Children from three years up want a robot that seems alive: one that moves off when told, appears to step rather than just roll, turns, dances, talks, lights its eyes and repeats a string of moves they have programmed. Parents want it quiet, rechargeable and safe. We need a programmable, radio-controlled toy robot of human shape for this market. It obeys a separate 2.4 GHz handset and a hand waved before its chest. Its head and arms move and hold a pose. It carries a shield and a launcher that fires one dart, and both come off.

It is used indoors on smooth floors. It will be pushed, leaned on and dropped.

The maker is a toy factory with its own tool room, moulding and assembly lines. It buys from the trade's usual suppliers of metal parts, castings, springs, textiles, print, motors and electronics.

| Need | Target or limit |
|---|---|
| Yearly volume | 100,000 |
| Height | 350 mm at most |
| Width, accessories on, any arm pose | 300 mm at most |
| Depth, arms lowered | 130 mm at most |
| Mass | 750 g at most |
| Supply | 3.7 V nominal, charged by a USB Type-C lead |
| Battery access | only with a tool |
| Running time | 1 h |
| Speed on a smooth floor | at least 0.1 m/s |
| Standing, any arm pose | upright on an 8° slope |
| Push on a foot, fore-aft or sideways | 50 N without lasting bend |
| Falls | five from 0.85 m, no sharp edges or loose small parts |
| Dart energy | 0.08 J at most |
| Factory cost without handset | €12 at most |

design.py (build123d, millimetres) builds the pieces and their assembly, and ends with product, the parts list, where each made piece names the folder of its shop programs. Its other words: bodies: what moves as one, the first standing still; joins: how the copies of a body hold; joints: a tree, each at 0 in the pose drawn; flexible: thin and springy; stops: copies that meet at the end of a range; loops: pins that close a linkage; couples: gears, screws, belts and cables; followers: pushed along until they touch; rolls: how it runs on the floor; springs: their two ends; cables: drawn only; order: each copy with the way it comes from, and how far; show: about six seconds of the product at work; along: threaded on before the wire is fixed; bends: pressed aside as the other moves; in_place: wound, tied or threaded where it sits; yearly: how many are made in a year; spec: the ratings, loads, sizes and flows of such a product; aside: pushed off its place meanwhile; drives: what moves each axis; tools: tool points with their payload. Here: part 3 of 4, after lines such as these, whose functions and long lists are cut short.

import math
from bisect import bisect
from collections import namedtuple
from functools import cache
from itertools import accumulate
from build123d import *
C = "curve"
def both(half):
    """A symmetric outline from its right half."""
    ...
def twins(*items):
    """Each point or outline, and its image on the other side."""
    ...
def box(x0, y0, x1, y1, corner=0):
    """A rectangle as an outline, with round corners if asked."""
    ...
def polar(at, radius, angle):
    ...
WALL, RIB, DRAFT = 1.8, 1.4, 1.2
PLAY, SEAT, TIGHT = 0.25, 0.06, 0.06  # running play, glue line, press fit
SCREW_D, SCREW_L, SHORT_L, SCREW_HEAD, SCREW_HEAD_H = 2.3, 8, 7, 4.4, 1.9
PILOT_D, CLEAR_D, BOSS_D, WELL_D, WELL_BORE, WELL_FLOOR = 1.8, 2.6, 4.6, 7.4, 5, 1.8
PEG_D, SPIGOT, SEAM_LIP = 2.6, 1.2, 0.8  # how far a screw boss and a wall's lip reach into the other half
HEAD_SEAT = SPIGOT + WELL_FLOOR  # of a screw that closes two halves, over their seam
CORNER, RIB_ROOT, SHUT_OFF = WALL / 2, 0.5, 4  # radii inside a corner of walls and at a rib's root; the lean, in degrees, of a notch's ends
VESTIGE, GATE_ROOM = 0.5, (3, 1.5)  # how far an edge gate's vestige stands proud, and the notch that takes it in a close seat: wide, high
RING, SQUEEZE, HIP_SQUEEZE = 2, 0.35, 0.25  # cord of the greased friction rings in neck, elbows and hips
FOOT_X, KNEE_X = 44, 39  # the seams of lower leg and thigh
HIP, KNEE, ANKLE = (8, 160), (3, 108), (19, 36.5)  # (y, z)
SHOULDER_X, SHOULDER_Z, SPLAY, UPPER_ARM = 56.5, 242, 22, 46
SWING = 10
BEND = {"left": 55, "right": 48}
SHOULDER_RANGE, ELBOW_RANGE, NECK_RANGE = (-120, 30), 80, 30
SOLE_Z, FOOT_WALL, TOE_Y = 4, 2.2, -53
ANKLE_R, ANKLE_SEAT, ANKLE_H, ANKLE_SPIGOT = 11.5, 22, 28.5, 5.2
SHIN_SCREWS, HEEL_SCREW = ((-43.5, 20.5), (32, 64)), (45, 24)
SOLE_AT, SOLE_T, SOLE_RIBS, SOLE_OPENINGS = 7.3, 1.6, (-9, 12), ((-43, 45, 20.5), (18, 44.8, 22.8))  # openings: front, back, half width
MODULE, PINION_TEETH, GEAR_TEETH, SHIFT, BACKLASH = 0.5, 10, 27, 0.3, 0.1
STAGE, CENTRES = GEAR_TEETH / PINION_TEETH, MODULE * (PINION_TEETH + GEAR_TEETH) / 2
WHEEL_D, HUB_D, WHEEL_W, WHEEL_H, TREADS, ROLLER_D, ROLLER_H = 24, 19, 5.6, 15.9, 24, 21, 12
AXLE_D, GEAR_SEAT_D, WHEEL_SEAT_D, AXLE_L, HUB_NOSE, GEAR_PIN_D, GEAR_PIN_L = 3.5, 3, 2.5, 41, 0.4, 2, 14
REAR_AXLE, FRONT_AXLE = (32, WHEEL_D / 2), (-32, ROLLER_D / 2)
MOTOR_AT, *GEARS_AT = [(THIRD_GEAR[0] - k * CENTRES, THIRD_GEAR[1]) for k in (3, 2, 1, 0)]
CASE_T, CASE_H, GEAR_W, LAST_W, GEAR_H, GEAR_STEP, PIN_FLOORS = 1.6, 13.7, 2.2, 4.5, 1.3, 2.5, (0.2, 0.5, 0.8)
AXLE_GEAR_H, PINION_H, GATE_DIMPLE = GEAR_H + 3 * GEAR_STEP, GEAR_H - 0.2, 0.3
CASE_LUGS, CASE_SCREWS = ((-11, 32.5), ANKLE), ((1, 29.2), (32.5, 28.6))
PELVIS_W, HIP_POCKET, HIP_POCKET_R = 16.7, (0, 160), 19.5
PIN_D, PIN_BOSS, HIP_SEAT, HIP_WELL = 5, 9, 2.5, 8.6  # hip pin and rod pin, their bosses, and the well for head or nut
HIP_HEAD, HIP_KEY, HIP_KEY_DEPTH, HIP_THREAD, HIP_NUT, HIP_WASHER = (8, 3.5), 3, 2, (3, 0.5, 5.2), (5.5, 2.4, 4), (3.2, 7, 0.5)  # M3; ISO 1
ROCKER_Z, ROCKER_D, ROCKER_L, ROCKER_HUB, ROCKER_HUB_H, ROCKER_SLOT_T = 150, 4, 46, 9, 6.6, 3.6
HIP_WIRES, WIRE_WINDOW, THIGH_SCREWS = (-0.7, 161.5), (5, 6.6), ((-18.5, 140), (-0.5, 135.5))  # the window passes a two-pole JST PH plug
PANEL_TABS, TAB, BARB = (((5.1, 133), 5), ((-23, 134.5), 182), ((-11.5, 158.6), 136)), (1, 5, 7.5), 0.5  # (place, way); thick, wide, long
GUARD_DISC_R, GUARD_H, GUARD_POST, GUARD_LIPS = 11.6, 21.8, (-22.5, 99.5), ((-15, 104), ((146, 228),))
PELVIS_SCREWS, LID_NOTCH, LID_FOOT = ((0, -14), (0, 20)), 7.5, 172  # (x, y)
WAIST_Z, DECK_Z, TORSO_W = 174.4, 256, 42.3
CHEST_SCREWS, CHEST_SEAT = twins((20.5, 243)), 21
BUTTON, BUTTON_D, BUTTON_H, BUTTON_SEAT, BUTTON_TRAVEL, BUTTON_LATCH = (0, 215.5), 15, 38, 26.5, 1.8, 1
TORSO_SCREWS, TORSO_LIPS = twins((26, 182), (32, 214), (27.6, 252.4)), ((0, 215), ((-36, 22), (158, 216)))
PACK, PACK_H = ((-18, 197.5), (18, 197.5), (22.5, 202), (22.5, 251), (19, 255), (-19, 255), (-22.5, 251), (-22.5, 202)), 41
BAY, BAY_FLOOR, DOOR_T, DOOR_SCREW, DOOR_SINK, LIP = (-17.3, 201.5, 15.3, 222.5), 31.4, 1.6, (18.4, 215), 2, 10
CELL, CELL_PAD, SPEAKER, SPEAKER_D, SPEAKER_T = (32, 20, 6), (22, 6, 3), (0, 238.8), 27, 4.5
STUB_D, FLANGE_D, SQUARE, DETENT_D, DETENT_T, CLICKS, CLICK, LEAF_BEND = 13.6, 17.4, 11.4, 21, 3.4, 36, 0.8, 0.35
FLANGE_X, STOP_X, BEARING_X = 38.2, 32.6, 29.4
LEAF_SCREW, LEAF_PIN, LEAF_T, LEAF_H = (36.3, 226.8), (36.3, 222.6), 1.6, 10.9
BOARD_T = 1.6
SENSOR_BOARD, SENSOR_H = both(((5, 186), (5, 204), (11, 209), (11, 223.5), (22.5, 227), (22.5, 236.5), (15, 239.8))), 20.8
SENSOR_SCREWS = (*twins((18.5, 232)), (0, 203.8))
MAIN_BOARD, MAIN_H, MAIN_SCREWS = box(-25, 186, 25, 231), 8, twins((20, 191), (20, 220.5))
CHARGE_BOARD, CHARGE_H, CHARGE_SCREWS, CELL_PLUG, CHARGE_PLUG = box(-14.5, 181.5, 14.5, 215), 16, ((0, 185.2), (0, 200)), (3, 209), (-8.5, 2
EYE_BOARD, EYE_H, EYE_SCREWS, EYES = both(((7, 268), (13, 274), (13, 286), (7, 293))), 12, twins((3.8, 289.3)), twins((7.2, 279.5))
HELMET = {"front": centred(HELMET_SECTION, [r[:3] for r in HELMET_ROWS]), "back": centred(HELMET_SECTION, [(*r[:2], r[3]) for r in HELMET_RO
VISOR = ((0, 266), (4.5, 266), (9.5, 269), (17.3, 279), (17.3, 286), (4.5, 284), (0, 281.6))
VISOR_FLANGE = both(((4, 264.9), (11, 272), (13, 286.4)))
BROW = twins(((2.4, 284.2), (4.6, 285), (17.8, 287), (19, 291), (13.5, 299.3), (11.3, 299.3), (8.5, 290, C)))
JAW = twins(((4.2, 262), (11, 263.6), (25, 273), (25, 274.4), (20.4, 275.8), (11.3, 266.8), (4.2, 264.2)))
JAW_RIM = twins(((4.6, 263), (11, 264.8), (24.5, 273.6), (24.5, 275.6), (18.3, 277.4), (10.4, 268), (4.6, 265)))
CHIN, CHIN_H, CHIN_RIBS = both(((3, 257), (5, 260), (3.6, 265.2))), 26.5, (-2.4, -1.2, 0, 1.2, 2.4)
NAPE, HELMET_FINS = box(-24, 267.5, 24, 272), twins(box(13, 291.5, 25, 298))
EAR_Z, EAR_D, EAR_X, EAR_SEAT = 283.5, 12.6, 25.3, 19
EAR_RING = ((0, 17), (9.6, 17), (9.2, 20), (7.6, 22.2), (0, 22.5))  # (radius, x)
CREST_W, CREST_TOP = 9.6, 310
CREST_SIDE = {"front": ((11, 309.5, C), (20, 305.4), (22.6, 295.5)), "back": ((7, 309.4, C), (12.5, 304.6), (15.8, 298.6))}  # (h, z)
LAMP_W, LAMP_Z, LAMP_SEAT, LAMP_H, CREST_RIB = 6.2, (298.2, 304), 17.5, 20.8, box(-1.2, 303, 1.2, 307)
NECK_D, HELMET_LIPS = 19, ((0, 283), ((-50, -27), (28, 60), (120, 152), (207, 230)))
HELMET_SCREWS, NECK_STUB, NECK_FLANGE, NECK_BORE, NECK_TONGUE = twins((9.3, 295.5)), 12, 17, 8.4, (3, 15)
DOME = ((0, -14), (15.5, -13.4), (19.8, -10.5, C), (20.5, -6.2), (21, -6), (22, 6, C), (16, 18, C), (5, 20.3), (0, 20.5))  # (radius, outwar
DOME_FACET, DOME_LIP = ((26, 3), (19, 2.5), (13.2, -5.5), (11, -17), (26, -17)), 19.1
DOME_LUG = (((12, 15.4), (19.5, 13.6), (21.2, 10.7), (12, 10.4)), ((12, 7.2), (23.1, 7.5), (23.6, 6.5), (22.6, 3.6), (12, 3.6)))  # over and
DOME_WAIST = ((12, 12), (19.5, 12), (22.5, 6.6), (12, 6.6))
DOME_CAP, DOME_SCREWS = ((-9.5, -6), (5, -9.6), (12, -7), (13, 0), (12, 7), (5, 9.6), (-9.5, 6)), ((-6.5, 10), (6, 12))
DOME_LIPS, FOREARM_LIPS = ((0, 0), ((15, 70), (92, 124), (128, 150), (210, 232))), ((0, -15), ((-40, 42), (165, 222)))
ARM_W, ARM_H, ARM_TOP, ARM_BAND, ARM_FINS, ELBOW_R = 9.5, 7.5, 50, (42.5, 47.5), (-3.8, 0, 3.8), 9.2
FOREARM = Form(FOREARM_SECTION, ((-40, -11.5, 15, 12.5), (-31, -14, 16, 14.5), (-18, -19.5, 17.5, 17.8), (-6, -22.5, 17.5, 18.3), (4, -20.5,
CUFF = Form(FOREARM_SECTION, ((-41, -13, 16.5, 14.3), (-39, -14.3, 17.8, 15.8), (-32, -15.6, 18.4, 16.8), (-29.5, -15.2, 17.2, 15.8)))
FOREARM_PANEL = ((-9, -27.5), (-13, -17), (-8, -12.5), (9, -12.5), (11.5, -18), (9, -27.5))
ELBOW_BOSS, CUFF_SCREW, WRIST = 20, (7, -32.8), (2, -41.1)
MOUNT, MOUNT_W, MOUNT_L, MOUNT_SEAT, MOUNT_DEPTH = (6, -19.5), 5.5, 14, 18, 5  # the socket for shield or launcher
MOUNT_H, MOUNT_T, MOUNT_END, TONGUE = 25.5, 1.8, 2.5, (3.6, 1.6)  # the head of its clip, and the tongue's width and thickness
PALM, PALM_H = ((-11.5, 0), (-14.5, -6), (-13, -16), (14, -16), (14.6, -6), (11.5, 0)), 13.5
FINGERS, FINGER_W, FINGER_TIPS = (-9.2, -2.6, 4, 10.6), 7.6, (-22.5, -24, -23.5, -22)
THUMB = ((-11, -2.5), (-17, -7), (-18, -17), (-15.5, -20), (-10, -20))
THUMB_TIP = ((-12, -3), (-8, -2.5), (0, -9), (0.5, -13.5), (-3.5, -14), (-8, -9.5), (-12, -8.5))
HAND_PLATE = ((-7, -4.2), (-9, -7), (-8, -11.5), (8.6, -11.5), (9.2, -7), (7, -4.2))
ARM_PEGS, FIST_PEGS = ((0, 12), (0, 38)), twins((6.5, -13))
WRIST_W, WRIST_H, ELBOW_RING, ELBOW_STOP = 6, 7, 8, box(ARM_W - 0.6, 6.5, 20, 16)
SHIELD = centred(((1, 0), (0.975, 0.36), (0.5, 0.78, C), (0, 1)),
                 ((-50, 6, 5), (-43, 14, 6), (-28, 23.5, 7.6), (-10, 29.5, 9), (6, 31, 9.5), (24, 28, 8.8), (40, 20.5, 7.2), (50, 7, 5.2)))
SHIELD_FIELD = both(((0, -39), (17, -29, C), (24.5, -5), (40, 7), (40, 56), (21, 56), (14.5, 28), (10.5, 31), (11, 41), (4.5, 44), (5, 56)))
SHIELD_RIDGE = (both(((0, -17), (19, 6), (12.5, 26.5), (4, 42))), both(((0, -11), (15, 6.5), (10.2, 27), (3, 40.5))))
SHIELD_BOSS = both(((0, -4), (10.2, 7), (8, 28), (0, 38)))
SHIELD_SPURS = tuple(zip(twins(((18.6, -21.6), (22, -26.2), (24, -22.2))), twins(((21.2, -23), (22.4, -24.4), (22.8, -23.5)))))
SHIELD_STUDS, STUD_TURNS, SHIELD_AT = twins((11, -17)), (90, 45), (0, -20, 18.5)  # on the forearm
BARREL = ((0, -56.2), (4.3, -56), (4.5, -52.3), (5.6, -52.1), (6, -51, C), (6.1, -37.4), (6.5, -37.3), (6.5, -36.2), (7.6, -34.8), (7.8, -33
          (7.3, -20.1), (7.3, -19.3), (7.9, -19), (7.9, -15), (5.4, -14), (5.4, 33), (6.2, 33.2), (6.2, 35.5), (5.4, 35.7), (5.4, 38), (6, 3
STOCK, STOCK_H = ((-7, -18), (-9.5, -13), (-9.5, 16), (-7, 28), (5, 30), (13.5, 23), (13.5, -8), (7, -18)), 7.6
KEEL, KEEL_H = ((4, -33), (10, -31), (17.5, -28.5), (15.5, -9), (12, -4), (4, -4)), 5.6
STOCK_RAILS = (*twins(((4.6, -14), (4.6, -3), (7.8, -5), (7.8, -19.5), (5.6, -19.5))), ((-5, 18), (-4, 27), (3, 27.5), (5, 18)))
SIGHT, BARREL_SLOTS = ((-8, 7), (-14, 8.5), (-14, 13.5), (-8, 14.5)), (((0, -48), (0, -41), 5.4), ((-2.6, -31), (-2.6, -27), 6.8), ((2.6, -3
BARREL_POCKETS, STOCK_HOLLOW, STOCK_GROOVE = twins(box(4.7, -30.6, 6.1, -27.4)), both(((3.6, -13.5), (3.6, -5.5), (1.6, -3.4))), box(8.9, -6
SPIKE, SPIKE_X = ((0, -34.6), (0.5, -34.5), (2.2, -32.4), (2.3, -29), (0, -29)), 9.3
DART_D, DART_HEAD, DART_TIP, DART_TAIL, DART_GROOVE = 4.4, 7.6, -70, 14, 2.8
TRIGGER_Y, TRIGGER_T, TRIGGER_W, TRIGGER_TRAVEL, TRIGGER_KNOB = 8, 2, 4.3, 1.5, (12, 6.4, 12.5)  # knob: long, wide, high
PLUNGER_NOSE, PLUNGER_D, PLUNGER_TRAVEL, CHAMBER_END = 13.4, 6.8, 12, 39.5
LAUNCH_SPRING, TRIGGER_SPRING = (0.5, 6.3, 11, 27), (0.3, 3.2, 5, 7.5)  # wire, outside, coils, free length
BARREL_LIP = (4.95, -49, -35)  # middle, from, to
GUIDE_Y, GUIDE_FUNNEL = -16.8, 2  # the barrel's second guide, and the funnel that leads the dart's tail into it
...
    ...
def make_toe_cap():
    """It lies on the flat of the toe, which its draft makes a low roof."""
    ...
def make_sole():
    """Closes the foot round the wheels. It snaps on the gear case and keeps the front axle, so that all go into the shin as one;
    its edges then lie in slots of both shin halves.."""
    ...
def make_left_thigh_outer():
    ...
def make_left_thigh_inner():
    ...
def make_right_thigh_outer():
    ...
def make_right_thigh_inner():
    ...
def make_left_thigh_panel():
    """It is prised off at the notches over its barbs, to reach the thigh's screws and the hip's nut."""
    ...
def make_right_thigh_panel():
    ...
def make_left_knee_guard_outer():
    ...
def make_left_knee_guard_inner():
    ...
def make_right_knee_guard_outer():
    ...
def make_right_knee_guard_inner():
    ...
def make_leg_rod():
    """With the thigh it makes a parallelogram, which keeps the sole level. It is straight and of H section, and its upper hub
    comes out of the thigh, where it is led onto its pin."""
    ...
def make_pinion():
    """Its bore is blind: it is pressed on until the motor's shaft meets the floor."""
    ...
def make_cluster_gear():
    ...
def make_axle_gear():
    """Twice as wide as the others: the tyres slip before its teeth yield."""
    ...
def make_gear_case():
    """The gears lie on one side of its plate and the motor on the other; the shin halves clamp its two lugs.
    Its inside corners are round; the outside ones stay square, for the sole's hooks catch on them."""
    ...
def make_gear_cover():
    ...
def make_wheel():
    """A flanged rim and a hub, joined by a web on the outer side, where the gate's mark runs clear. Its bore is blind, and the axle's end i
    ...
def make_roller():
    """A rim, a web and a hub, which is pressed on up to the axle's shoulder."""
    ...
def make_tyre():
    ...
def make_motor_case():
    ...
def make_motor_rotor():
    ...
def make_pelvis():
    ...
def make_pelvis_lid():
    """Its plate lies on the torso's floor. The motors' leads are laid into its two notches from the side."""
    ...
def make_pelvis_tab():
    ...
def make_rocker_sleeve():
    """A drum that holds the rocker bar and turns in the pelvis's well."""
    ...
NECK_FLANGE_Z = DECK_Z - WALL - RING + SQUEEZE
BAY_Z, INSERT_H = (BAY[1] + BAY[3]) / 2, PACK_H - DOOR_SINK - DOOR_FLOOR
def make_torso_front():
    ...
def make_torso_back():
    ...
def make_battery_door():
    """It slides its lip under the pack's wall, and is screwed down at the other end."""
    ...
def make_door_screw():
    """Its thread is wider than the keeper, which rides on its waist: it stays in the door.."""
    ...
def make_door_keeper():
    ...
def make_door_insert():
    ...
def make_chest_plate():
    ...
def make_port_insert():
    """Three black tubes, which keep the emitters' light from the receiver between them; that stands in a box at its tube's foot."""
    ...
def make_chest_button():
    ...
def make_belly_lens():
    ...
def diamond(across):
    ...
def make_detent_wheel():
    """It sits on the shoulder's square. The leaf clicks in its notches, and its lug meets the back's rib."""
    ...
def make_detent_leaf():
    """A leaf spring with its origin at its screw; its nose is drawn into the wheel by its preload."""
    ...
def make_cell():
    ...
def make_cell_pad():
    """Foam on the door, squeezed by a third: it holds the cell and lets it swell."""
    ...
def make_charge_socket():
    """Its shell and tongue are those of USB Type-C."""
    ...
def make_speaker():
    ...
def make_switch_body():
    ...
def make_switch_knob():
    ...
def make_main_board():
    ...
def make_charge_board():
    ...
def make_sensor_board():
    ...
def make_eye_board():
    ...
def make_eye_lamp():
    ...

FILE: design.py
# ---------------------------------------------------------------- Head

@cache
def helmet(half):
    """Half of the head with its hollow neck, whose flange lies under the torso's deck."""
    form, front, flange, ear = HELMET[half], half == "front", NECK_FLANGE_Z, EAR_D / 2 + SEAT
    with BuildPart() as part:
        add(skin(form))
        add([turned([(r, s * x) for r, x in EAR_RING], "X", (0, EAR_Z)) for s in (1, -1)])
        if front:
            add([*relief(form, 0.8, *BROW), *relief(form, 1, *JAW_RIM), *relief(form, 2.1, *JAW)])
            add(block(CHIN, CHIN_H, 1, base=4, draft=1))
            add([prism(box(x - 0.35, 258.9, x + 0.35, 262), CHIN_H + 0.1, CHIN_H - 0.3, 25) for x in CHIN_RIBS], mode=Mode.SUBTRACT)
        else:
            add([*relief(form, 2, NAPE), *relief(form, 1.5, *HELMET_FINS)])
        add(turned(((0, 266), (NECK_D / 2, 265.8), (NECK_D / 2, DECK_Z + 0.2), (NECK_STUB / 2, DECK_Z + 0.05), (NECK_STUB / 2, flange), (NECK_FLANGE / 2, flange - 0.05),
                    (NECK_FLANGE / 2, flange - 1.55), (0, flange - 1.8)), "Y"))
        if front:
            add(prism(box(-NECK_TONGUE[0], flange - 1.45, NECK_TONGUE[0], flange - 0.3), NECK_TONGUE[1], 6, -0.55))
        with BuildPart(mode=Mode.SUBTRACT):
            add(skin(form, WALL))
            add(turned(((0, 268), (NECK_D / 2 - 2, 267.8), (NECK_D / 2 - 2, DECK_Z + 2.2), (NECK_BORE / 2, DECK_Z + 2), (NECK_BORE / 2, flange - 3), (0, flange - 3)), "Y"))
            add([*map(boss if front else well, HELMET_SCREWS), *(boss(at, EYE_H) for at in EYE_SCREWS if front),
                 *(rib(points, -2, 8) for points in twins(box(EAR_SEAT - 1.35, EAR_Z - 8, 25, EAR_Z + 8)))], mode=Mode.SUBTRACT)
        split(bisect_by=Plane.XY)
        add([*(turned(((0, s * (EAR_SEAT - 0.12)), (ear, s * EAR_SEAT), (ear, s * 30), (0, s * 30)), "X", (0, EAR_Z)) for s in (1, -1)), prism(grown(CREST_RIB, 0.1), -1, 25, -0.6, 5)], mode=Mode.SUBTRACT)
        # Notches in the ears' seats for the caps' gates
        add([prism(points, -1, GATE_ROOM[0] / 2) for points in twins(box(EAR_SEAT - 0.2, EAR_Z - ear - VESTIGE, EAR_SEAT + GATE_ROOM[1], EAR_Z - ear + 1))], mode=Mode.SUBTRACT)
        if front:
            add([prism(both(VISOR), 6, 30, true_at=18), prism(box(-1.9, 259, 1.9, 263.8), 0, CHIN_H - 2.2, 0.6), *(pilot(at, 21, EYE_H) for at in EYE_SCREWS)], mode=Mode.SUBTRACT)
        for at in HELMET_SCREWS:
            screw_seat(at, not front, 14)
        seam_lip(skin(HELMET["front"]), skin(HELMET["front"], WALL), *HELMET_LIPS, front)
    return part.part

def make_helmet_front():
    return helmet("front")


def make_helmet_back():
    return helmet("back")


def make_visor():
    form = HELMET["front"]
    with BuildPart() as part:
        add(common(skin(form, 0.6), prism(grown(both(VISOR), -0.12), 10, 30, true_at=18)))
        add(common(skin(form, WALL + SEAT), prism(VISOR_FLANGE, 10, 30, true_at=18)))
        add(skin(form, 3.1), mode=Mode.SUBTRACT)
    return part.part


def make_ear_cap():
    r, top = EAR_D / 2, EAR_X - EAR_SEAT
    with BuildPart() as part:
        add(turned(((0, top), (2.5, top, C), (4.2, top - 0.7), (4.5, top - 0.2), (r - 0.9, top - 0.2), (r - 0.08, top - 1.2), (r, 0), (r - 1.3, 0), (r - 1.5, top - 2.1), (0, top - 1.8))))
    return part.part


@cache
def crest(half):
    side = ((-1, CREST_TOP), *CREST_SIDE[half], (-1, CREST_SIDE[half][-1][1] - 0.6))
    across = lambda x, by: wire(side, [Vector(x, z, h) for h, z, *_ in grown(side, -by)])
    shoulder = ((CREST_W, 2.2), (CREST_W - 1.1, 0.8), (CREST_W - 3, 0))
    with BuildPart() as part:
        add(Solid.make_loft([*(across(-x, by) for x, by in shoulder), *(across(x, by) for x, by in reversed(shoulder))], True))
        add(prism(box(0.1 - CREST_W, 280, CREST_W - 0.1, 320), -2, 30, true_at=0), mode=Mode.INTERSECT)
        add(skin(HELMET[half], -SEAT).cut(prism(CREST_RIB, -3, 25, -0.6, 5)), mode=Mode.SUBTRACT)
        if half == "front":
            add(prism(box(-LAMP_W - 0.15, 290, LAMP_W + 0.15, LAMP_Z[1] + 0.15, 1.4), 30, LAMP_SEAT, true_at=LAMP_SEAT), mode=Mode.SUBTRACT)
        split(bisect_by=Plane.XY)
    return part.part


def make_crest_front():
    return crest("front")


def make_crest_back():
    return crest("back")


def make_crest_lens():
    outline = box(-LAMP_W, LAMP_Z[0], LAMP_W, LAMP_Z[1], 1.4)
    with BuildPart() as part:
        add(stack((LAMP_SEAT + SEAT, outline), (LAMP_H - 0.9, grown(outline, -0.06)), (LAMP_H - 0.3, grown(outline, -0.6))))
        add(skin(HELMET["front"], -SEAT), mode=Mode.SUBTRACT)
    return part.part


def o_ring(bore):
    with BuildPart() as part:
        Torus((bore + RING) / 2, RING / 2)
    return part.part


def make_neck_ring():
    return o_ring(NECK_STUB)


def make_elbow_ring():
    return o_ring(ELBOW_RING)


def make_hip_ring():
    return o_ring(PIN_D)


# ---------------------------------------------------------------- Arms

SMOOTH_DOME = (*DOME[:3], (20.7, -6.1), *DOME[5:])


def inside(profile, wall):
    """A profile for turning, moved inward by a wall."""
    return tuple((round(p[0], 6), *p[1:]) for p in grown(both(profile), -wall)[:len(profile)])


def along_arm(points):
    """An outline (across the upper arm, up from the elbow) in the dome's plane."""
    return tuple(polar(polar((0, 0), UPPER_ARM - s, SPLAY - 90), t, SPLAY) for t, s in points)


@cache
def dome(half):
    """Half of a shoulder dome, with its half of the stub, flange and square that turn in the torso."""
    front, flange, end = half == "front", FLANGE_X - SHOULDER_X, STOP_X - 1 - SHOULDER_X
    with BuildPart() as part:
        add([turned(DOME, "X"), *(block(points, 6, 0.8) for points in DOME_LUG), block(DOME_WAIST, 5.2, 0.8)])
        add([prism(DOME_FACET, -2, 25, -DRAFT, 0), prism(along_arm(box(-15, 15, 15, UPPER_ARM - DOME_LIP)), -2, 15, -4, 0)], mode=Mode.SUBTRACT)
        # Stub, flange and square
        add(turned(((0, flange), (FLANGE_D / 2, flange + 0.35), (FLANGE_D / 2, flange + 1.52), (STUB_D / 2, flange + 1.6), (STUB_D / 2, DOME[0][1] + 1), (0, DOME[0][1] + 1)), "X"))
        add(Solid.make_loft([Wire.make_polygon([(x + h * 0.02, y, h) for y, h in diamond(across)]) for x, across in ((end, SQUARE - 0.2), (flange + 0.5, SQUARE))], True))
        with BuildPart(mode=Mode.SUBTRACT) as room:
            add(turned(inside(SMOOTH_DOME, WALL), "X"))
            add(turned(((0, flange + 1.8), (STUB_D / 2 - 2.2, flange + 2), (STUB_D / 2 - 2.2, 0), (0, 0)), "X"))
            add([rib(along_arm(box(-18, s, 22, s + RIB))) for s in (ARM_BAND[0] - RIB - 0.15, ARM_BAND[1] + 0.15)], mode=Mode.SUBTRACT)
            fillet(over_seam(room.edges(Select.NEW)), RIB_ROOT)
            add([prism(grown(DOME_FACET, WALL), -3, 25, -DRAFT, 0), *map(boss if front else well, DOME_SCREWS)], mode=Mode.SUBTRACT)
        split(bisect_by=Plane.XY)
        add([prism(along_arm(box(-ARM_H - 0.05, 15, ARM_H + 0.05, ARM_TOP + 0.3)), -1, ARM_W + 0.05, DRAFT, ARM_W), prism(along_arm(box(ARM_H - 1, 15, ARM_H + 3.5, 36)), -1, 5.6, 0.6),
             cross_hole(PEG_D + 2 * SEAT, "Y", 17, 23, (3, 0))], mode=Mode.SUBTRACT)
        for at in DOME_SCREWS:
            screw_seat(at, not front, 12)
        seam_lip(turned(SMOOTH_DOME, "X"), turned(inside(SMOOTH_DOME, WALL), "X"), *DOME_LIPS, front)
    return part.part


def make_left_dome_front():
    return dome("front")


def make_left_dome_back():
    return other_hand(dome("back"))


def make_right_dome_front():
    return other_hand(dome("front"))


def make_right_dome_back():
    return dome("back")


def make_dome_cap():
    with BuildPart() as part:
        add(turned(inside(SMOOTH_DOME, -1.3), "X"))
        add(prism(DOME_CAP, 8, 26, 2, 20), mode=Mode.INTERSECT)
        add(turned(inside(DOME, -SEAT), "X"), mode=Mode.SUBTRACT)
        add(post((3, 0), PEG_D, 21.2, 18.4, 0))
    return part.part


@cache
def upper_arm(half):
    """Half of an upper arm. Its band lies between two ribs of the dome, and its knuckle turns on the elbow's post."""
    outer, bore = half == "outer", (BOSS_D if half == "outer" else WELL_D) + 0.3
    outline = ((-ARM_W, 0), (-ARM_W, -ELBOW_R / 1.8, C), (-ARM_W / 1.8, -ELBOW_R, C), (0, -ELBOW_R), (ARM_W / 1.8, -ELBOW_R, C), (ARM_W, -ELBOW_R / 1.8, C), (ARM_W, 0), (ARM_W, ARM_TOP), (-ARM_W, ARM_TOP))
    with BuildPart() as part:
        add(block(outline, ARM_H, 1.4, draft=1))
        add(prism(box(-7, ARM_BAND[0], 7, ARM_BAND[1]), ARM_H - 1, ARM_H + 1.4))
        if outer:
            add([block(box(x - 1.3, 27, x + 1.3, 35), ARM_H + 2.4, 0.6, base=ARM_H - 1) for x in ARM_FINS])
        with BuildPart(mode=Mode.SUBTRACT):
            add(block(grown(outline, -1.6), ARM_H - 1.6, 0.8, base=-2, draft=1))
            add([post((0, 0), bore + 2.8, 0, 10, -0.6), *(post(at, 5, 0, 10, -0.6) for at in ARM_PEGS)], mode=Mode.SUBTRACT)
        split(bisect_by=Plane.XY)
        add(post((0, 0), bore, -0.1, 10, -0.55), mode=Mode.SUBTRACT)
        for at in ARM_PEGS:
            peg(at, not outer)
    return part.part


def make_upper_arm_outer():
    return upper_arm("outer")


def make_upper_arm_inner():
    return upper_arm("inner")


@cache
def forearm(half):
    """Half of a forearm. The elbow's screw squeezes an O-ring against the upper arm, and the ends of the slot are the elbow's stops."""
    inner, (x, y), socket = half == "inner", WRIST, strip(MOUNT, 90, -MOUNT_L / 2, MOUNT_L / 2, MOUNT_W)
    flank = lambda s: polar(polar((0, 0), ARM_W, 180 + ELBOW_RANGE), s, 90 + ELBOW_RANGE)
    with BuildPart() as part:
        add(skin(FOREARM))
        add(skin(CUFF))
        add(turned(((0, 12), (11.4, 12), (10.8, 17), (8.6, ELBOW_BOSS), (7, ELBOW_BOSS), (6.2, ELBOW_BOSS - 1.6), (5, ELBOW_BOSS - 1.6), (4, ELBOW_BOSS - 0.9), (0, ELBOW_BOSS - 0.9))))
        if not inner:
            add(relief(FOREARM, 0.8, FOREARM_PANEL))
            add(prism(grown(socket, WALL), 9, MOUNT_SEAT, true_at=MOUNT_SEAT))
        with BuildPart(mode=Mode.SUBTRACT):
            add(skin(FOREARM, WALL))
            add([*map(well if inner else boss, ((0, 0), CUFF_SCREW)), rib(ELBOW_STOP, -2, 0)], mode=Mode.SUBTRACT)
            if inner:
                add(post((0, 0), ELBOW_RING + 2 * RING + 0.6, ARM_H + RING - SQUEEZE, 25, -0.6), mode=Mode.SUBTRACT)
            else:
                add([post((0, 0), 12, ARM_H + 0.02, 25, -0.6).cut(post((0, 0), 9.4, ARM_H, 26)), rib(grown(socket, RIB), MOUNT_SEAT - MOUNT_DEPTH)], mode=Mode.SUBTRACT)
        add([prism(((ARM_W, 4), (ARM_W, 30), (-30, 30), flank(30), flank(9), (-3, 3)), -2, ARM_H + 0.2, 1, 0),
             prism(box(x - WRIST_W - 0.1, y - 1, x + WRIST_W + 0.1, y + 3.6), -2, WRIST_H + 0.1, 1, 0)], mode=Mode.SUBTRACT)
        split(bisect_by=Plane.XY)
        for at, top in (((0, 0), 16), (CUFF_SCREW, 11)):
            screw_seat(at, inner, top)
        seam_lip(skin(FOREARM), skin(FOREARM, WALL), *FOREARM_LIPS, not inner)
        if not inner:
            add([stack(*((h, grown(socket, by)) for h, by in ((10, 0.05), (MOUNT_SEAT - 0.5, 0.13), (MOUNT_SEAT, 0.4)))), prism(grown(socket, 1.2), MOUNT_SEAT, 22, -3)], mode=Mode.SUBTRACT)
    return part.part


def make_left_forearm_outer():
    return forearm("outer")


def make_left_forearm_inner():
    return other_hand(forearm("inner"))


def make_right_forearm_outer():
    return other_hand(forearm("outer"))


def make_right_forearm_inner():
    return forearm("inner")


@cache
def fist(half):
    """Half of a fist; the flange of its wrist is trapped in the cuff."""
    inner = half == "inner"
    finger = lambda a, b, tip: ((a, -10), (a, tip + 2), (a + 2, tip), (b - 2, tip), (b, tip + 2), (b, -10))
    with BuildPart() as part:
        add(block(PALM, PALM_H - 2.2 * inner, 3.6))
        for x, tip in zip(FINGERS, FINGER_TIPS):
            add(stack(*((h, grown(finger(x - FINGER_W / 2, x + FINGER_W / 2, tip + back), -by)) for h, by, back in ((-1, 0, 0), (8.5, 0.2, 0.3), (11.3, 0.3, 3), (12.6, 1.4, 3.5)))))
        add(block(THUMB, 10.5 if inner else 4.5, 1.8))
        add(block(THUMB_TIP, PALM_H - 0.2, 1, base=6) if inner else block(HAND_PLATE, PALM_H + 0.6, 0.4, base=PALM_H - 1))
        add([prism(box(-WRIST_W, -1, WRIST_W, 3.8), -1, WRIST_H, 1, 0), prism(box(-WRIST_W - 1.6, 3, WRIST_W + 1.6, 4.4), -1, WRIST_H + 1.4, 1, 0)])
        with BuildPart(mode=Mode.SUBTRACT):
            add(block(((-10.2, -2), (-12.6, -7), (-11.5, -18.5), (12, -18.5), (12.4, -6.5), (10.2, -2)), 9.4, 2.6, base=-2))
            add(prism(box(1.5 - WRIST_W, -3, WRIST_W - 1.5, 6), -2, WRIST_H - 1.5))
            add([post(at, 5, 0, 12, -0.6) for at in FIST_PEGS], mode=Mode.SUBTRACT)
        split(bisect_by=Plane.XY)
        for at in FIST_PEGS:
            peg(at, inner)
    return part.part


def make_left_fist_outer():
    return fist("outer")


def make_left_fist_inner():
    return other_hand(fist("inner"))


def make_right_fist_outer():
    return other_hand(fist("outer"))


def make_right_fist_inner():
    return fist("inner")


# ---------------------------------------------------------------- Shield and launcher

MOUNT_REACH = MOUNT_L / 2 + MOUNT_END
CLIP_HEAD = ((MOUNT_REACH, MOUNT_H), (MOUNT_REACH, MOUNT_H - MOUNT_T), (MOUNT_L / 2 + 1, MOUNT_H - MOUNT_T))  # (along, h)


def make_mount_clip():
    """Holds the shield or the launcher on a forearm: two solid legs take the loads, and the tongue between them catches behind the socket.
    Its Y points away from the arm."""
    (wide, thick), side, end, catch = TONGUE, -MOUNT_W / 2, MOUNT_L / 2, MOUNT_SEAT - MOUNT_DEPTH
    tip, root, gap = catch - 2.4, MOUNT_H - 3, wide / 2 + 0.9
    with BuildPart() as part:
        add(prism(both((*CLIP_HEAD, (CLIP_HEAD[2][0], MOUNT_SEAT), (end, MOUNT_SEAT), (end, tip + 1.2), (end - 0.6, tip), (gap, tip), (gap, root))), side, -side, 0.6))
        add(prism(box(-wide / 2, tip, wide / 2, root + 1), side, side + thick, 0.6))
        add(stack((side, box(0.1 - wide / 2, tip + 0.1, wide / 2 - 0.1, catch + 0.1)), (side - BARB - 0.1, box(0.2 - wide / 2, catch - BARB - 0.3, wide / 2 - 0.2, catch - BARB))))
    return part.part


def make_shield():
    x, y, h = SHIELD_AT
    field = skin(SHIELD, -1.5)
    crown = height(field, (1, 15)) + 1.1
    with BuildPart() as part:
        add(skin(SHIELD))
        add(relief(SHIELD, 1.5, SHIELD_FIELD, draft=8, h=7))
        add(facet(field, *SHIELD_RIDGE, 1.6))
        add([facet(skin(SHIELD), *spur, 0.9) for spur in SHIELD_SPURS])
        add(stack((7, SHIELD_BOSS), (crown, grown(SHIELD_BOSS, -0.5)), (crown + 0.3, grown(SHIELD_BOSS, -1)), (crown + 0.9, [(x / 50, z) for x, z in grown(SHIELD_BOSS, -1.5)])))
        for at, turn in zip(SHIELD_STUDS, STUD_TURNS):
            top = height(field, at) + 1
            add(post(at, 6.8, top - 3, top, 12))
            add(prism(stadium(polar(at, -1.6, turn), polar(at, 1.6, turn), 1.2), top + 0.1, top - 0.6, 10), mode=Mode.SUBTRACT)
        add(skin(SHIELD, 1.4), mode=Mode.SUBTRACT)
        split(bisect_by=Plane.XY)
        # The seat in which its clip is cemented
        plate = strip((MOUNT[0] - x, MOUNT[1] - y), 90, -MOUNT_REACH, MOUNT_REACH, MOUNT_W)
        add(common(prism(grown(plate, RIB), MOUNT_H - h - MOUNT_T, 12, -DRAFT), skin(SHIELD, 0.7)))
        add(prism(grown(plate, SEAT), MOUNT_H - h + SEAT, 0, -DRAFT), mode=Mode.SUBTRACT)
    return part.part


PLUNGER_Y = DART_TAIL + PLUNGER_NOSE
SPRING_Y, TRIGGER_FOOT, TRIGGER_SHOULDER, SPRING_FLOOR = PLUNGER_Y + 2, -4, 5.6, -8.6


def in_launcher(points):
    """An outline of the clip (along, h) in the launcher's plane."""
    return tuple(polar(polar((0, 0), -h - LAUNCHER_AT[0], TOE_OUT), MOUNT[1] + along - LAUNCHER_AT[2], 90 + TOE_OUT) for along, h in points)


@cache
def launcher(half):
    """Half of the launcher: the trigger comes out of the top one, and the screws go in from below."""
    top, (long, wide, _), bore, chamber = half == "top", TRIGGER_KNOB, DART_D / 2 + 0.15, PLUNGER_D / 2 + 0.2
    knob = lambda by: stadium((0, TRIGGER_Y - 1 - (long - wide) / 2), (0, TRIGGER_Y - 1 + (long - wide) / 2), wide + 2 * by)
    with BuildPart() as part:
        add([turned(BARREL, "Y"), turned(SPIKE, "Y", (SPIKE_X, 0)), block(STOCK, STOCK_H, 2.2), block(KEEL, KEEL_H, 1.2, base=-1.5), block(SIGHT, 2, 0.6, base=-2)])
        add([*(block(points, STOCK_H + 1.3, 0.7) for points in STOCK_RAILS), block(knob(2.4), 10.3, 0.8, base=3) if top else post((0, TRIGGER_Y), 7.4, 3, 10.2, 3)])
        add([*(prism(stadium(a, b, 1.8), floor, 10, -4) for a, b, floor in BARREL_SLOTS), *(prism(points, 5, 10, -4) for points in BARREL_POCKETS)], mode=Mode.SUBTRACT)
        if top:
            add([prism(points, STOCK_H - 0.6, STOCK_H + 1, -10) for points in (STOCK_HOLLOW, STOCK_GROOVE)], mode=Mode.SUBTRACT)
        # The inside
        with BuildPart(mode=Mode.SUBTRACT):
            add([block(grown(STOCK, -WALL), STOCK_H - WALL, 1.2, base=-2), prism(grown(KEEL, -1.6), -2, KEEL_H - 1.6)])
            add([prism(((-5.6, 4.5), (5.6, 4.5), (5.6, 31), (-10, 31), (-10, 19), (-5.6, 19)), -3, 10, -0.6, 0), *map(boss if top else well, LAUNCHER_SCREWS), rib(in_launcher(box(-MOUNT_REACH - 1.5, MOUNT_SEAT, MOUNT_REACH + 1.5, MOUNT_H + 1.5)), -3, 0),
                 rib(box(-8.5, -33, 6.5, -14.5), -3, 0)], mode=Mode.SUBTRACT)
        add(turned(((0, -57), (bore, -57), (bore, -50), (4.2, -49.8), (4.2, -34), (5.4, -33), (5.4, GUIDE_Y - GUIDE_FUNNEL), (bore, GUIDE_Y), (bore, PLUNGER_Y - PLUNGER_TRAVEL),
                    (chamber, PLUNGER_Y - PLUNGER_TRAVEL + 0.02), (chamber, CHAMBER_END), (0, CHAMBER_END + 0.08)), "Y"), mode=Mode.SUBTRACT)
        slot = box(-TRIGGER_W - 0.15, TRIGGER_Y - TRIGGER_T / 2 - 0.15, TRIGGER_W + 0.15, TRIGGER_Y + TRIGGER_T / 2 + 0.15)
        add([prism(slot, -1, TRIGGER_SHOULDER if top else TRIGGER_TRAVEL - TRIGGER_FOOT, 0.6, 5),
             prism(in_launcher(grown(both((*CLIP_HEAD, (CLIP_HEAD[2][0], 15))), 0.1)), -1, MOUNT_W / 2 + SEAT, 0.6, MOUNT_W / 2)], mode=Mode.SUBTRACT)
        split(bisect_by=Plane.XY)
        # Lips beside the bore keep the two halves of the muzzle in line
        x, start, end = BARREL_LIP
        if top:
            add(prism(knob(PLAY), -1, 12, 0.6, 10), mode=Mode.SUBTRACT)
            add([prism(points, 0, -SEAM_LIP, 5) for points in twins(box(x - 0.7, start, x + 0.1, end))])
        else:
            add([post((0, TRIGGER_Y), TRIGGER_SPRING[1] + 0.5, 0, -SPRING_FLOOR),
                 *(prism(points, -0.5, SEAM_LIP + 0.15, 6, 0) for points in twins(box(x - 2, start - 0.2, x + 0.1 + SEAT, end + 0.2)))], mode=Mode.SUBTRACT)
        for at in LAUNCHER_SCREWS:
            screw_seat(at, not top, SHORT_L - HEAD_SEAT + 0.6)
    return part.part


def make_launcher_top():
    return launcher("top")


def make_launcher_bottom():
    return other_hand(launcher("bottom"))


def make_trigger():
    """The lower edge of its window stands in the dart's groove; its Z runs along the barrel."""
    long, wide, high = TRIGGER_KNOB
    t, r = TRIGGER_T / 2, DART_D / 2 + 0.2
    with BuildPart() as part:
        add(prism(both(((TRIGGER_W, TRIGGER_FOOT), (TRIGGER_W, TRIGGER_SHOULDER), (2.4, TRIGGER_SHOULDER), (2.4, high - 3))), -t, t))
        add(stack(*((h - t, box(-k * wide / 2, high - 4.2 + drop, k * wide / 2, high - 2 * drop, 0.7)) for h, k, drop in
                    ((-long / 2, 0.3, 0.5), (1.2 - long / 2, 0.75, 0.15), (-3, 0.97, 0.06), (0, 1, 0), (3, 0.97, 0.06), (long / 2 - 1.2, 0.75, 0.15), (long / 2, 0.3, 0.5)))))
        add(prism(box(-r, -DART_GROOVE / 2 - 0.05, r, r + TRIGGER_TRAVEL), -2, 2, 1, t), mode=Mode.SUBTRACT)
    return part.part


def make_plunger():
    """Its nose follows the dart through the trigger's window."""
    nose, r = DART_GROOVE / 2, PLUNGER_D / 2
    with BuildPart() as part:
        add(turned(((0, -PLUNGER_NOSE), (nose - 0.4, -PLUNGER_NOSE), (nose - 0.15, 0.5 - PLUNGER_NOSE), (nose, 0), (r, 0), (r, 2), (2.45, 2), (2.35, 5), (1.2, 5), (1.1, 1.5), (0, 1.5))))
    return part.part


def make_dart():
    r, head, groove, muzzle = DART_D / 2, DART_HEAD / 2, DART_GROOVE / 2, BARREL[0][1]
    near, far = TRIGGER_Y - TRIGGER_T / 2 - 0.3, TRIGGER_Y + TRIGGER_T / 2
    with BuildPart() as part:
        add(turned(((0, DART_TIP), (head, DART_TIP, C), (head, DART_TIP + 5), (head - 0.6, muzzle - 1.2), (r, muzzle - 0.6), (r, near), (groove, near + 0.02), (groove, far), (r, far + 0.02),
                    (r, far + 1.5), (groove - 0.2, DART_TAIL - 0.05), (0, DART_TAIL)), "Y"))
        add([prism(stadium((0, DART_TIP + 6), (0, muzzle - 3.5), 2), s, 5 * s, -6) for s in (1, -1)], mode=Mode.SUBTRACT)
    return part.part


def coil(wire_d, outside, length):
    with BuildPart() as part:
        with BuildSketch():
            Circle(outside / 2)
            Circle(outside / 2 - wire_d, mode=Mode.SUBTRACT)
        extrude(amount=length)
    return part.part


def make_launch_spring():
    return coil(*LAUNCH_SPRING[:2], CHAMBER_END - SPRING_Y)


def make_trigger_spring():
    return coil(*TRIGGER_SPRING[:2], TRIGGER_FOOT - SPRING_FLOOR)


# ---------------------------------------------------------------- Screws and pins

def cross_recess(top):
    with Locations((0, 0, top)):
        Box(2.2, 0.5, 2, mode=Mode.SUBTRACT)
        Box(0.5, 2.2, 2, mode=Mode.SUBTRACT)


def screw(length):
    """A pan-head screw for plastics."""
    r, head = SCREW_D / 2, SCREW_HEAD / 2
    with BuildPart() as part:
        add(turned(((0, -length), (0.25, -length), (r, 0.8 * SCREW_D - length), (r, 0), (head, 0), (head, 1.1), (1.45, SCREW_HEAD_H), (0, SCREW_HEAD_H))))
        cross_recess(SCREW_HEAD_H)
    return part.part


def make_screw():
    return screw(SCREW_L)


def make_short_screw():
    return screw(SHORT_L)


def dowel(d, length):
    with BuildPart() as part:
        Cylinder(d / 2, length, align=(Align.CENTER, Align.CENTER, Align.MIN))
        chamfer(part.edges().filter_by(GeomType.CIRCLE), d / 10)
    return part.part


def stepped(*steps):
    """The outline (radius, along) of a pin with chamfered ends, from its steps (diameter, from, to)."""
    (first, start, _), (last, _, end) = steps[0], steps[-1]
    corners = [(d / 2, along) for d, *ends in steps for along in ends][1:-1]
    return (0, start), (0.4 * first, start), (first / 2, start + first / 10), *corners, (last / 2, end - last / 10), (0.4 * last, end), (0, end)


def shaft(steps):
    with BuildPart() as part:
        add(turned(stepped(*steps)))
    return part.part


HIP_PIN = ((HIP_THREAD[0], -HIP_PIN_L / 2 - HIP_THREAD[2], -HIP_PIN_L / 2), (PIN_D, -HIP_PIN_L / 2, HIP_PIN_L / 2), (HIP_HEAD[0], HIP_PIN_L / 2, HIP_PIN_L / 2 + HIP_HEAD[1]))
AXLE_SHOULDER, ROLLER_SHOULDER = CASE_H + CASE_T, ROLLER_H - HUB_NOSE
AXLE = ((WHEEL_SEAT_D, -AXLE_L / 2, -AXLE_SHOULDER), (AXLE_D, -AXLE_SHOULDER, AXLE_GEAR_H), (GEAR_SEAT_D, AXLE_GEAR_H, AXLE_SHOULDER), (WHEEL_SEAT_D, AXLE_SHOULDER, AXLE_L / 2))
ROLLER_AXLE = ((WHEEL_SEAT_D, -AXLE_L / 2, -ROLLER_SHOULDER), (AXLE_D, -ROLLER_SHOULDER, ROLLER_SHOULDER), (WHEEL_SEAT_D, ROLLER_SHOULDER, AXLE_L / 2))


def make_hip_pin():
    """A hardened shoulder bolt on which both legs hang. Its nut is drawn up to the shoulder, which sets the squeeze of the two friction rings."""
    with BuildPart() as part:
        add(shaft(HIP_PIN))
        with BuildSketch(Plane.XY.offset(HIP_PIN[-1][2])):
            RegularPolygon(HIP_KEY / 2, 6, major_radius=False)
        extrude(amount=-HIP_KEY_DEPTH, mode=Mode.SUBTRACT)
    return part.part


def make_hip_washer():
    bore, outside, thick = HIP_WASHER
    with BuildPart() as part:
        add(turned(box(bore / 2, 0, outside / 2, thick)))
    return part.part


def make_hip_nut():
    flats, hexagon, high = HIP_NUT
    with BuildPart() as part:
        with BuildSketch():
            RegularPolygon(flats / 2, 6, major_radius=False)
        extrude(amount=hexagon)
        add(spigot((0, 0), flats - 0.3, hexagon, high, 0.4))
        Hole(HIP_THREAD[0] / 2)
    return part.part


def make_rod_pin():
    """Hardened, and knurled in one wall of the pelvis; both rods hang on it."""
    return dowel(PIN_D, ROD_PIN_L)


def make_rocker_bar():
    """Hardened, and knurled under its sleeve."""
    return dowel(ROCKER_D, ROCKER_L)


def make_axle():
    """Stepped, so that gear and bearings pass clear over the wheels' knurls, and the gear is pressed up to a shoulder."""
    return shaft(AXLE)


def make_roller_axle():
    """Knurled under the rollers."""
    return shaft(ROLLER_AXLE)


def make_gear_pin():
    return dowel(GEAR_PIN_D, GEAR_PIN_L)


# ---------------------------------------------------------------- Places

SIDES = {"left": 1, "right": -1}
FRONT, BACK = Plane((0, 0, 0), (1, 0, 0), (0, -1, 0)).location, Plane((0, 0, 0), (-1, 0, 0), (0, 1, 0)).location
FLIP = Rot(180, 0, 0)


def east(x=0, at=(0, 0)):
    """The place of a piece whose seam lies at x and whose outside looks to +x."""
    return Plane((x, *at), (0, 1, 0), (1, 0, 0)).location


def west(x=0, at=(0, 0)):
    return Plane((x, *at), (0, -1, 0), (-1, 0, 0)).location


def facing(side, x=0, at=(0, 0)):
    """The same, toward either side; x counts that way too."""
    return (east if side > 0 else west)(side * x, at)


SHOULDER = {n: Pos(s * SHOULDER_X, 0, SHOULDER_Z) * Rot(SWING, 0, 0) for n, s in SIDES.items()}
ELBOW = {n: SHOULDER[n] * Rot(0, -s * SPLAY, 0) * Pos(0, 0, -UPPER_ARM) for n, s in SIDES.items()}
ARM = {n: ELBOW[n] * Rot(-BEND[n], 0, 0) for n in SIDES}
FIST = {n: ARM[n] * Pos(0, *WRIST) for n in SIDES}
DRIVE = {n: east(s * FOOT_X) for n, s in SIDES.items()}  # both drives lie the same way round
GUN = ARM["right"] * Pos(LAUNCHER_AT) * FRONT * Rot(0, 0, -TOE_OUT)
BARREL_WAY = Rot(-90, 0, 0)  # turns Z along the barrel, toward its back


def meshed(turn, toward):
    """The turn of a wheel that lies that way from a pinion with this turn."""
    return toward + 180 + 180 / GEAR_TEETH - (turn - toward) / STAGE


GEAR_TURNS = list(accumulate((0, 0, 0, -45), meshed, initial=0))

# Each set of screws: its places, under the name of what it closes
SCREWS = {
    "torso": [BACK * Pos(*at, HEAD_SEAT) for at in TORSO_SCREWS],
    "chest": [FRONT * Pos(*at, CHEST_SEAT) * FLIP for at in CHEST_SCREWS],
    "main board": [FRONT * Pos(*at, MAIN_H) * FLIP for at in MAIN_SCREWS],
    "port insert": [FRONT * Pos(*at, SENSOR_H - BOARD_T) * FLIP for at in SENSOR_SCREWS[:2]],
    "pelvis": [Pos(*at, LID_FOOT + WELL_FLOOR) for at in PELVIS_SCREWS],
    "helmet": [BACK * Pos(*at, HEAD_SEAT) for at in HELMET_SCREWS],
    **{f"{n} dome": [SHOULDER[n] * BACK * Pos(-s * x, z, HEAD_SEAT) for x, z in DOME_SCREWS] for n, s in SIDES.items()},
    **{f"{n} forearm": [ARM[n] * facing(-s, HEAD_SEAT, at) for at in ((0, 0), CUFF_SCREW)] for n, s in SIDES.items()},
    **{f"{n} thigh": [facing(s, KNEE_X + HEAD_SEAT, at) for at in THIGH_SCREWS] for n, s in SIDES.items()},
    **{f"{n} knee": [facing(-s, HEAD_SEAT - KNEE_X, at) for at in (KNEE, GUARD_POST)] for n, s in SIDES.items()},
    **{f"{n} shin": [facing(-s, HEAD_SEAT - FOOT_X, at) for at in (*SHIN_SCREWS, HEEL_SCREW)] for n, s in SIDES.items()},
    **{f"{n} drive": [DRIVE[n] * Pos(*at, CASE_H + CASE_T) for at in CASE_SCREWS] for n in SIDES},
}
SHORT_SCREWS = {
    "sensor board": [FRONT * Pos(*SENSOR_SCREWS[2], SENSOR_H - BOARD_T) * FLIP],
    "leaves": [FRONT * Pos(*at, LEAF_H) * FLIP for at in twins(LEAF_SCREW)],
    "charge board": [BACK * Pos(*at, CHARGE_H) * FLIP for at in CHARGE_SCREWS],
    "eye board": [FRONT * Pos(*at, EYE_H - BOARD_T) * FLIP for at in EYE_SCREWS],
    "launcher": [GUN * Pos(*at, -HEAD_SEAT) * FLIP for at in LAUNCHER_SCREWS],
}

if __name__ == "__main__":
    long_screw, short_screw, cluster_gear, tyre = make_screw(), make_short_screw(), make_cluster_gear(), make_tyre()
    WHEELS = [DRIVE[n] * Pos(*REAR_AXLE) * turn * Pos(0, 0, WHEEL_H) for n in SIDES for turn in (Rot(), FLIP)]
    assembly = Compound(children=[
        FRONT * make_torso_front(),  # Torso front
        BACK * make_torso_back(),  # Torso back
        FRONT * make_chest_plate(),  # Chest plate
        FRONT * make_port_insert(),  # Port insert
        FRONT * Pos(*BUTTON, BUTTON_SEAT) * make_chest_button(),  # Chest button
        FRONT * make_belly_lens(),  # Belly lens
        BACK * make_battery_door(),  # Battery door
        BACK * Pos((BAY[0] + BAY[2]) / 2, BAY_Z, BAY_FLOOR) * make_cell(),  # Cell
        BACK * Pos((BAY[0] + BAY[2]) / 2, BAY_Z + 5.5, PACK_H - DOOR_T) * make_cell_pad(),  # Cell pad
        BACK * Pos(*DOOR_SCREW, PACK_H - DOOR_SINK) * make_door_screw(),  # Door screw
        BACK * Pos(*DOOR_SCREW, INSERT_H + 0.05) * make_door_keeper(),  # Door keeper
        BACK * Pos(*DOOR_SCREW, INSERT_H) * make_door_insert(),  # Door insert
        BACK * Pos(0, 0, CHARGE_H) * make_charge_board(),  # Charge board
        BACK * Pos(0, 0, CHARGE_H + BOARD_T) * make_charge_socket(),  # Charge socket
        BACK * Pos(*SPEAKER, PACK_H - WALL) * make_speaker(),  # Speaker
        BACK * Pos(0, 0, -MAIN_H - BOARD_T) * make_main_board(),  # Main board
        FRONT * Pos(0, 0, SENSOR_H - BOARD_T) * make_sensor_board(),  # Sensor board
        FRONT * Pos(*BUTTON, SENSOR_H) * make_switch_body(),  # Switch body
        FRONT * Pos(*BUTTON, SENSOR_H) * make_switch_knob(),  # Switch knob
        *[FRONT * Pos(*at, LEAF_H) * make_detent_leaf() for at in twins(LEAF_SCREW)],  # Detent leaf
        Pos() * make_pelvis(),  # Pelvis
        Pos() * make_pelvis_lid(),  # Pelvis lid
        FRONT * make_pelvis_tab(),  # Pelvis tab
        east(0, (HIP[0], ROCKER_Z)) * make_rocker_sleeve(),  # Rocker sleeve
        east(-ROCKER_L / 2, (HIP[0], ROCKER_Z)) * make_rocker_bar(),  # Rocker bar
        east(-ROD_PIN_L / 2, ROD_TOP) * make_rod_pin(),  # Rod pin
        east(0, HIP) * make_hip_pin(),  # Hip pin
        west(-HIP_PIN_L / 2, HIP) * make_hip_washer(),  # Hip washer
        west(-HIP_PIN_L / 2 - HIP_WASHER[2], HIP) * make_hip_nut(),  # Hip nut
        *[facing(s, PELVIS_W + (RING - HIP_SQUEEZE) / 2, HIP) * make_hip_ring() for s in SIDES.values()],  # Hip ring
        FRONT * make_helmet_front(),  # Helmet front
        BACK * make_helmet_back(),  # Helmet back
        FRONT * make_visor(),  # Visor
        FRONT * make_crest_front(),  # Crest front
        BACK * make_crest_back(),  # Crest back
        FRONT * make_crest_lens(),  # Crest lens
        *[facing(s, EAR_SEAT, (0, EAR_Z)) * make_ear_cap() for s in SIDES.values()],  # Ear cap
        FRONT * Pos(0, 0, EYE_H - BOARD_T) * make_eye_board(),  # Eye board
        *[FRONT * Pos(*at, EYE_H) * make_eye_lamp() for at in EYES],  # Eye lamp
        Pos(0, 0, NECK_FLANGE_Z + (RING - SQUEEZE) / 2) * make_neck_ring(),  # Neck ring
        SHOULDER["left"] * FRONT * make_left_dome_front(),  # Left dome front
        SHOULDER["left"] * BACK * make_left_dome_back(),  # Left dome back
        SHOULDER["right"] * FRONT * make_right_dome_front(),  # Right dome front
        SHOULDER["right"] * BACK * make_right_dome_back(),  # Right dome back
        *[SHOULDER[n] * Rot(0, 0, 90 - 90 * s) * make_dome_cap() for n, s in SIDES.items()],  # Dome cap
        *[SHOULDER[n] * facing(-s, SHOULDER_X - FLANGE_X + 0.05) * Rot(0, 0, 225 + 45 * s) * make_detent_wheel() for n, s in SIDES.items()],  # Detent wheel
        *[ELBOW[n] * facing(s) * make_upper_arm_outer() for n, s in SIDES.items()],  # Upper arm outer
        *[ELBOW[n] * facing(-s) * make_upper_arm_inner() for n, s in SIDES.items()],  # Upper arm inner
        *[ELBOW[n] * facing(-s, ARM_H + (RING - SQUEEZE) / 2) * make_elbow_ring() for n, s in SIDES.items()],  # Elbow ring
        ARM["left"] * east() * make_left_forearm_outer(),  # Left forearm outer
        ARM["left"] * west() * make_left_forearm_inner(),  # Left forearm inner
        ARM["right"] * west() * make_right_forearm_outer(),  # Right forearm outer
        ARM["right"] * east() * make_right_forearm_inner(),  # Right forearm inner
        FIST["left"] * east() * make_left_fist_outer(),  # Left fist outer
        FIST["left"] * west() * make_left_fist_inner(),  # Left fist inner
        FIST["right"] * west() * make_right_fist_outer(),  # Right fist outer
        FIST["right"] * east() * make_right_fist_inner(),  # Right fist inner
        ARM["left"] * east() * Pos(SHIELD_AT) * make_shield(),  # Shield
        GUN * make_launcher_top(),  # Launcher top
        GUN * Rot(0, 180, 0) * make_launcher_bottom(),  # Launcher bottom
        *[ARM[n] * Plane((0, *MOUNT), (0, 0, 1), (0, s, 0)).location * make_mount_clip() for n, s in SIDES.items()],  # Mount clip
        GUN * Pos(0, TRIGGER_Y, 0) * Rot(90, 0, 0) * Rot(0, 180, 0) * make_trigger(),  # Trigger
        GUN * Pos(0, TRIGGER_Y, SPRING_FLOOR) * make_trigger_spring(),  # Trigger spring
        GUN * Pos(0, PLUNGER_Y, 0) * BARREL_WAY * make_plunger(),  # Plunger
        GUN * Pos(0, SPRING_Y, 0) * BARREL_WAY * make_launch_spring(),  # Launch spring
        GUN * make_dart(),  # Dart
        east(KNEE_X) * make_left_thigh_outer(),  # Left thigh outer
        west(KNEE_X) * make_left_thigh_inner(),  # Left thigh inner
        west(-KNEE_X) * make_right_thigh_outer(),  # Right thigh outer
        east(-KNEE_X) * make_right_thigh_inner(),  # Right thigh inner
        east(KNEE_X) * make_left_thigh_panel(),  # Left thigh panel
        west(-KNEE_X) * make_right_thigh_panel(),  # Right thigh panel
        *[facing(-s, -ROD_FACE, ROD_TOP) * Rot(0, 0, s * ROD_LEAN) * make_leg_rod() for s in SIDES.values()],  # Leg rod
        east(KNEE_X) * make_left_knee_guard_outer(),  # Left knee guard outer
        west(KNEE_X) * make_left_knee_guard_inner(),  # Left knee guard inner
        west(-KNEE_X) * make_right_knee_guard_outer(),  # Right knee guard outer
        east(-KNEE_X) * make_right_knee_guard_inner(),  # Right knee guard inner
        east(FOOT_X) * make_left_shin_outer(),  # Left shin outer
        west(FOOT_X) * make_left_shin_inner(),  # Left shin inner
        west(-FOOT_X) * make_right_shin_outer(),  # Right shin outer
        east(-FOOT_X) * make_right_shin_inner(),  # Right shin inner
        *[Pos(s * FOOT_X, 0, 0) * facing(side, ANKLE_SEAT, ANKLE) * make_ankle_disc() for s in SIDES.values() for side in (s, -s)],  # Ankle disc
        *[Pos(s * FOOT_X, TOE_Y - SEAT, 0) * FRONT * make_toe_cap() for s in SIDES.values()],  # Toe cap
        *[Pos(s * FOOT_X, 0, SOLE_AT) * make_sole() for s in SIDES.values()],  # Sole
        *[DRIVE[n] * make_gear_case() for n in SIDES],  # Gear case
        *[DRIVE[n] * make_gear_cover() for n in SIDES],  # Gear cover
        *[DRIVE[n] * Pos(*MOTOR_AT, -CASE_T / 2) * make_motor_case() for n in SIDES],  # Motor case
        *[DRIVE[n] * Pos(*MOTOR_AT, -CASE_T / 2) * make_motor_rotor() for n in SIDES],  # Motor rotor
        *[DRIVE[n] * Pos(*MOTOR_AT, PINION_H) * make_pinion() for n in SIDES],  # Pinion
        *[DRIVE[n] * Pos(*at, floor + 0.05) * make_gear_pin() for n in SIDES for at, floor in zip(GEARS_AT, PIN_FLOORS)],  # Gear pin
        *[DRIVE[n] * Pos(*at, GEAR_H + k * GEAR_STEP) * Rot(0, 0, GEAR_TURNS[k + 1]) * cluster_gear for n in SIDES for k, at in enumerate(GEARS_AT)],  # Cluster gear
        *[DRIVE[n] * Pos(*REAR_AXLE, AXLE_GEAR_H) * Rot(0, 0, GEAR_TURNS[4]) * make_axle_gear() for n in SIDES],  # Axle gear
        *[DRIVE[n] * Pos(*REAR_AXLE) * make_axle() for n in SIDES],  # Axle
        *[DRIVE[n] * Pos(*FRONT_AXLE) * make_roller_axle() for n in SIDES],  # Roller axle
        *[place * make_wheel() for place in WHEELS],  # Wheel
        *[place * Pos(0, 0, 0.9) * tyre for place in WHEELS],  # Tyre
        *[DRIVE[n] * Pos(*FRONT_AXLE) * turn * Pos(0, 0, ROLLER_H) * make_roller() for n in SIDES for turn in (Rot(), FLIP)],  # Roller
        *[place * long_screw for places in SCREWS.values() for place in places],  # Screw
        *[place * short_screw for places in SHORT_SCREWS.values() for place in places],  # Short screw
    ])


# ---------------------------------------------------------------- The product

def spot(place, *at):
    return [round(v, 3) for v in (place * Pos(*at)).position]


def way(place, *along):
    return [round(v, 5) for v in (place * Pos(*along)).position - place.position]


def one(*names):
    return [f"{name}-1" for name in names]


def share(name, side, count=1):
    """The copies of a piece that lie on one side, the left ones being the first."""
    return [f"{name}-{k + 1 + count * (side == 'right')}" for k in range(count)]


def axles(side):
    return *share("Axle", side), *share("Roller axle", side)


def handed(side, *names):
    return one(*(f"{side.capitalize()} {name}" for name in names))


def screws(*sets):
    """The copies of these sets of screws."""
    named = [(key, f"{name}-{k}") for name, table in (("Screw", SCREWS), ("Short screw", SHORT_SCREWS)) for k, key in enumerate((key for key in table for _ in table[key]), 1)]
    return [copy for key, copy in named if key in sets]


def made(material, finish, *names, **words):
    return {name: {"folder": name.lower().replace(" ", "_"), "material": material, "finish": finish, **words} for name in names}


def pairs(*names):
    return [f"{side} {name}" for name in names for side in ("Left", "Right")]


def put(copies, along=None, travel=30):
    return {"put": [copies] if isinstance(copies, str) else copies, **({"from": list(along), "travel": travel} if along else {})}


def hinge(name, on, moves, at, axis, **words):
    return {"name": name, "type": "hinge", "on": on, "moves": moves, "at": list(at), "axis": list(axis), **words}


def slide(name, on, at, axis, travel, **words):
    return {"name": name, "type": "slide", "on": on, "moves": name, "at": list(at), "axis": list(axis), "range": [0, travel], **words}


X, WEST, FORE, AFT, UP, DOWN = (1, 0, 0), (-1, 0, 0), (0, -1, 0), (0, 1, 0), (0, 0, 1), (0, 0, -1)
MUZZLE, GUN_UP = way(GUN, *FORE), way(GUN, *UP)
WHITE, GREY, BLACK, SMOKE, IVORY = "#f3f2f7 plastic", "#a2a6a6 plastic", "#242426 plastic", "#2e2927 plastic", "#ece8da plastic"
MOTOR, SWITCH = "brushed DC motor, size 130, 3.7 V 1 W, with knurled shaft and suppression capacitors", "latching push switch 5.8 x 5.8, 30 V 0.1 A"
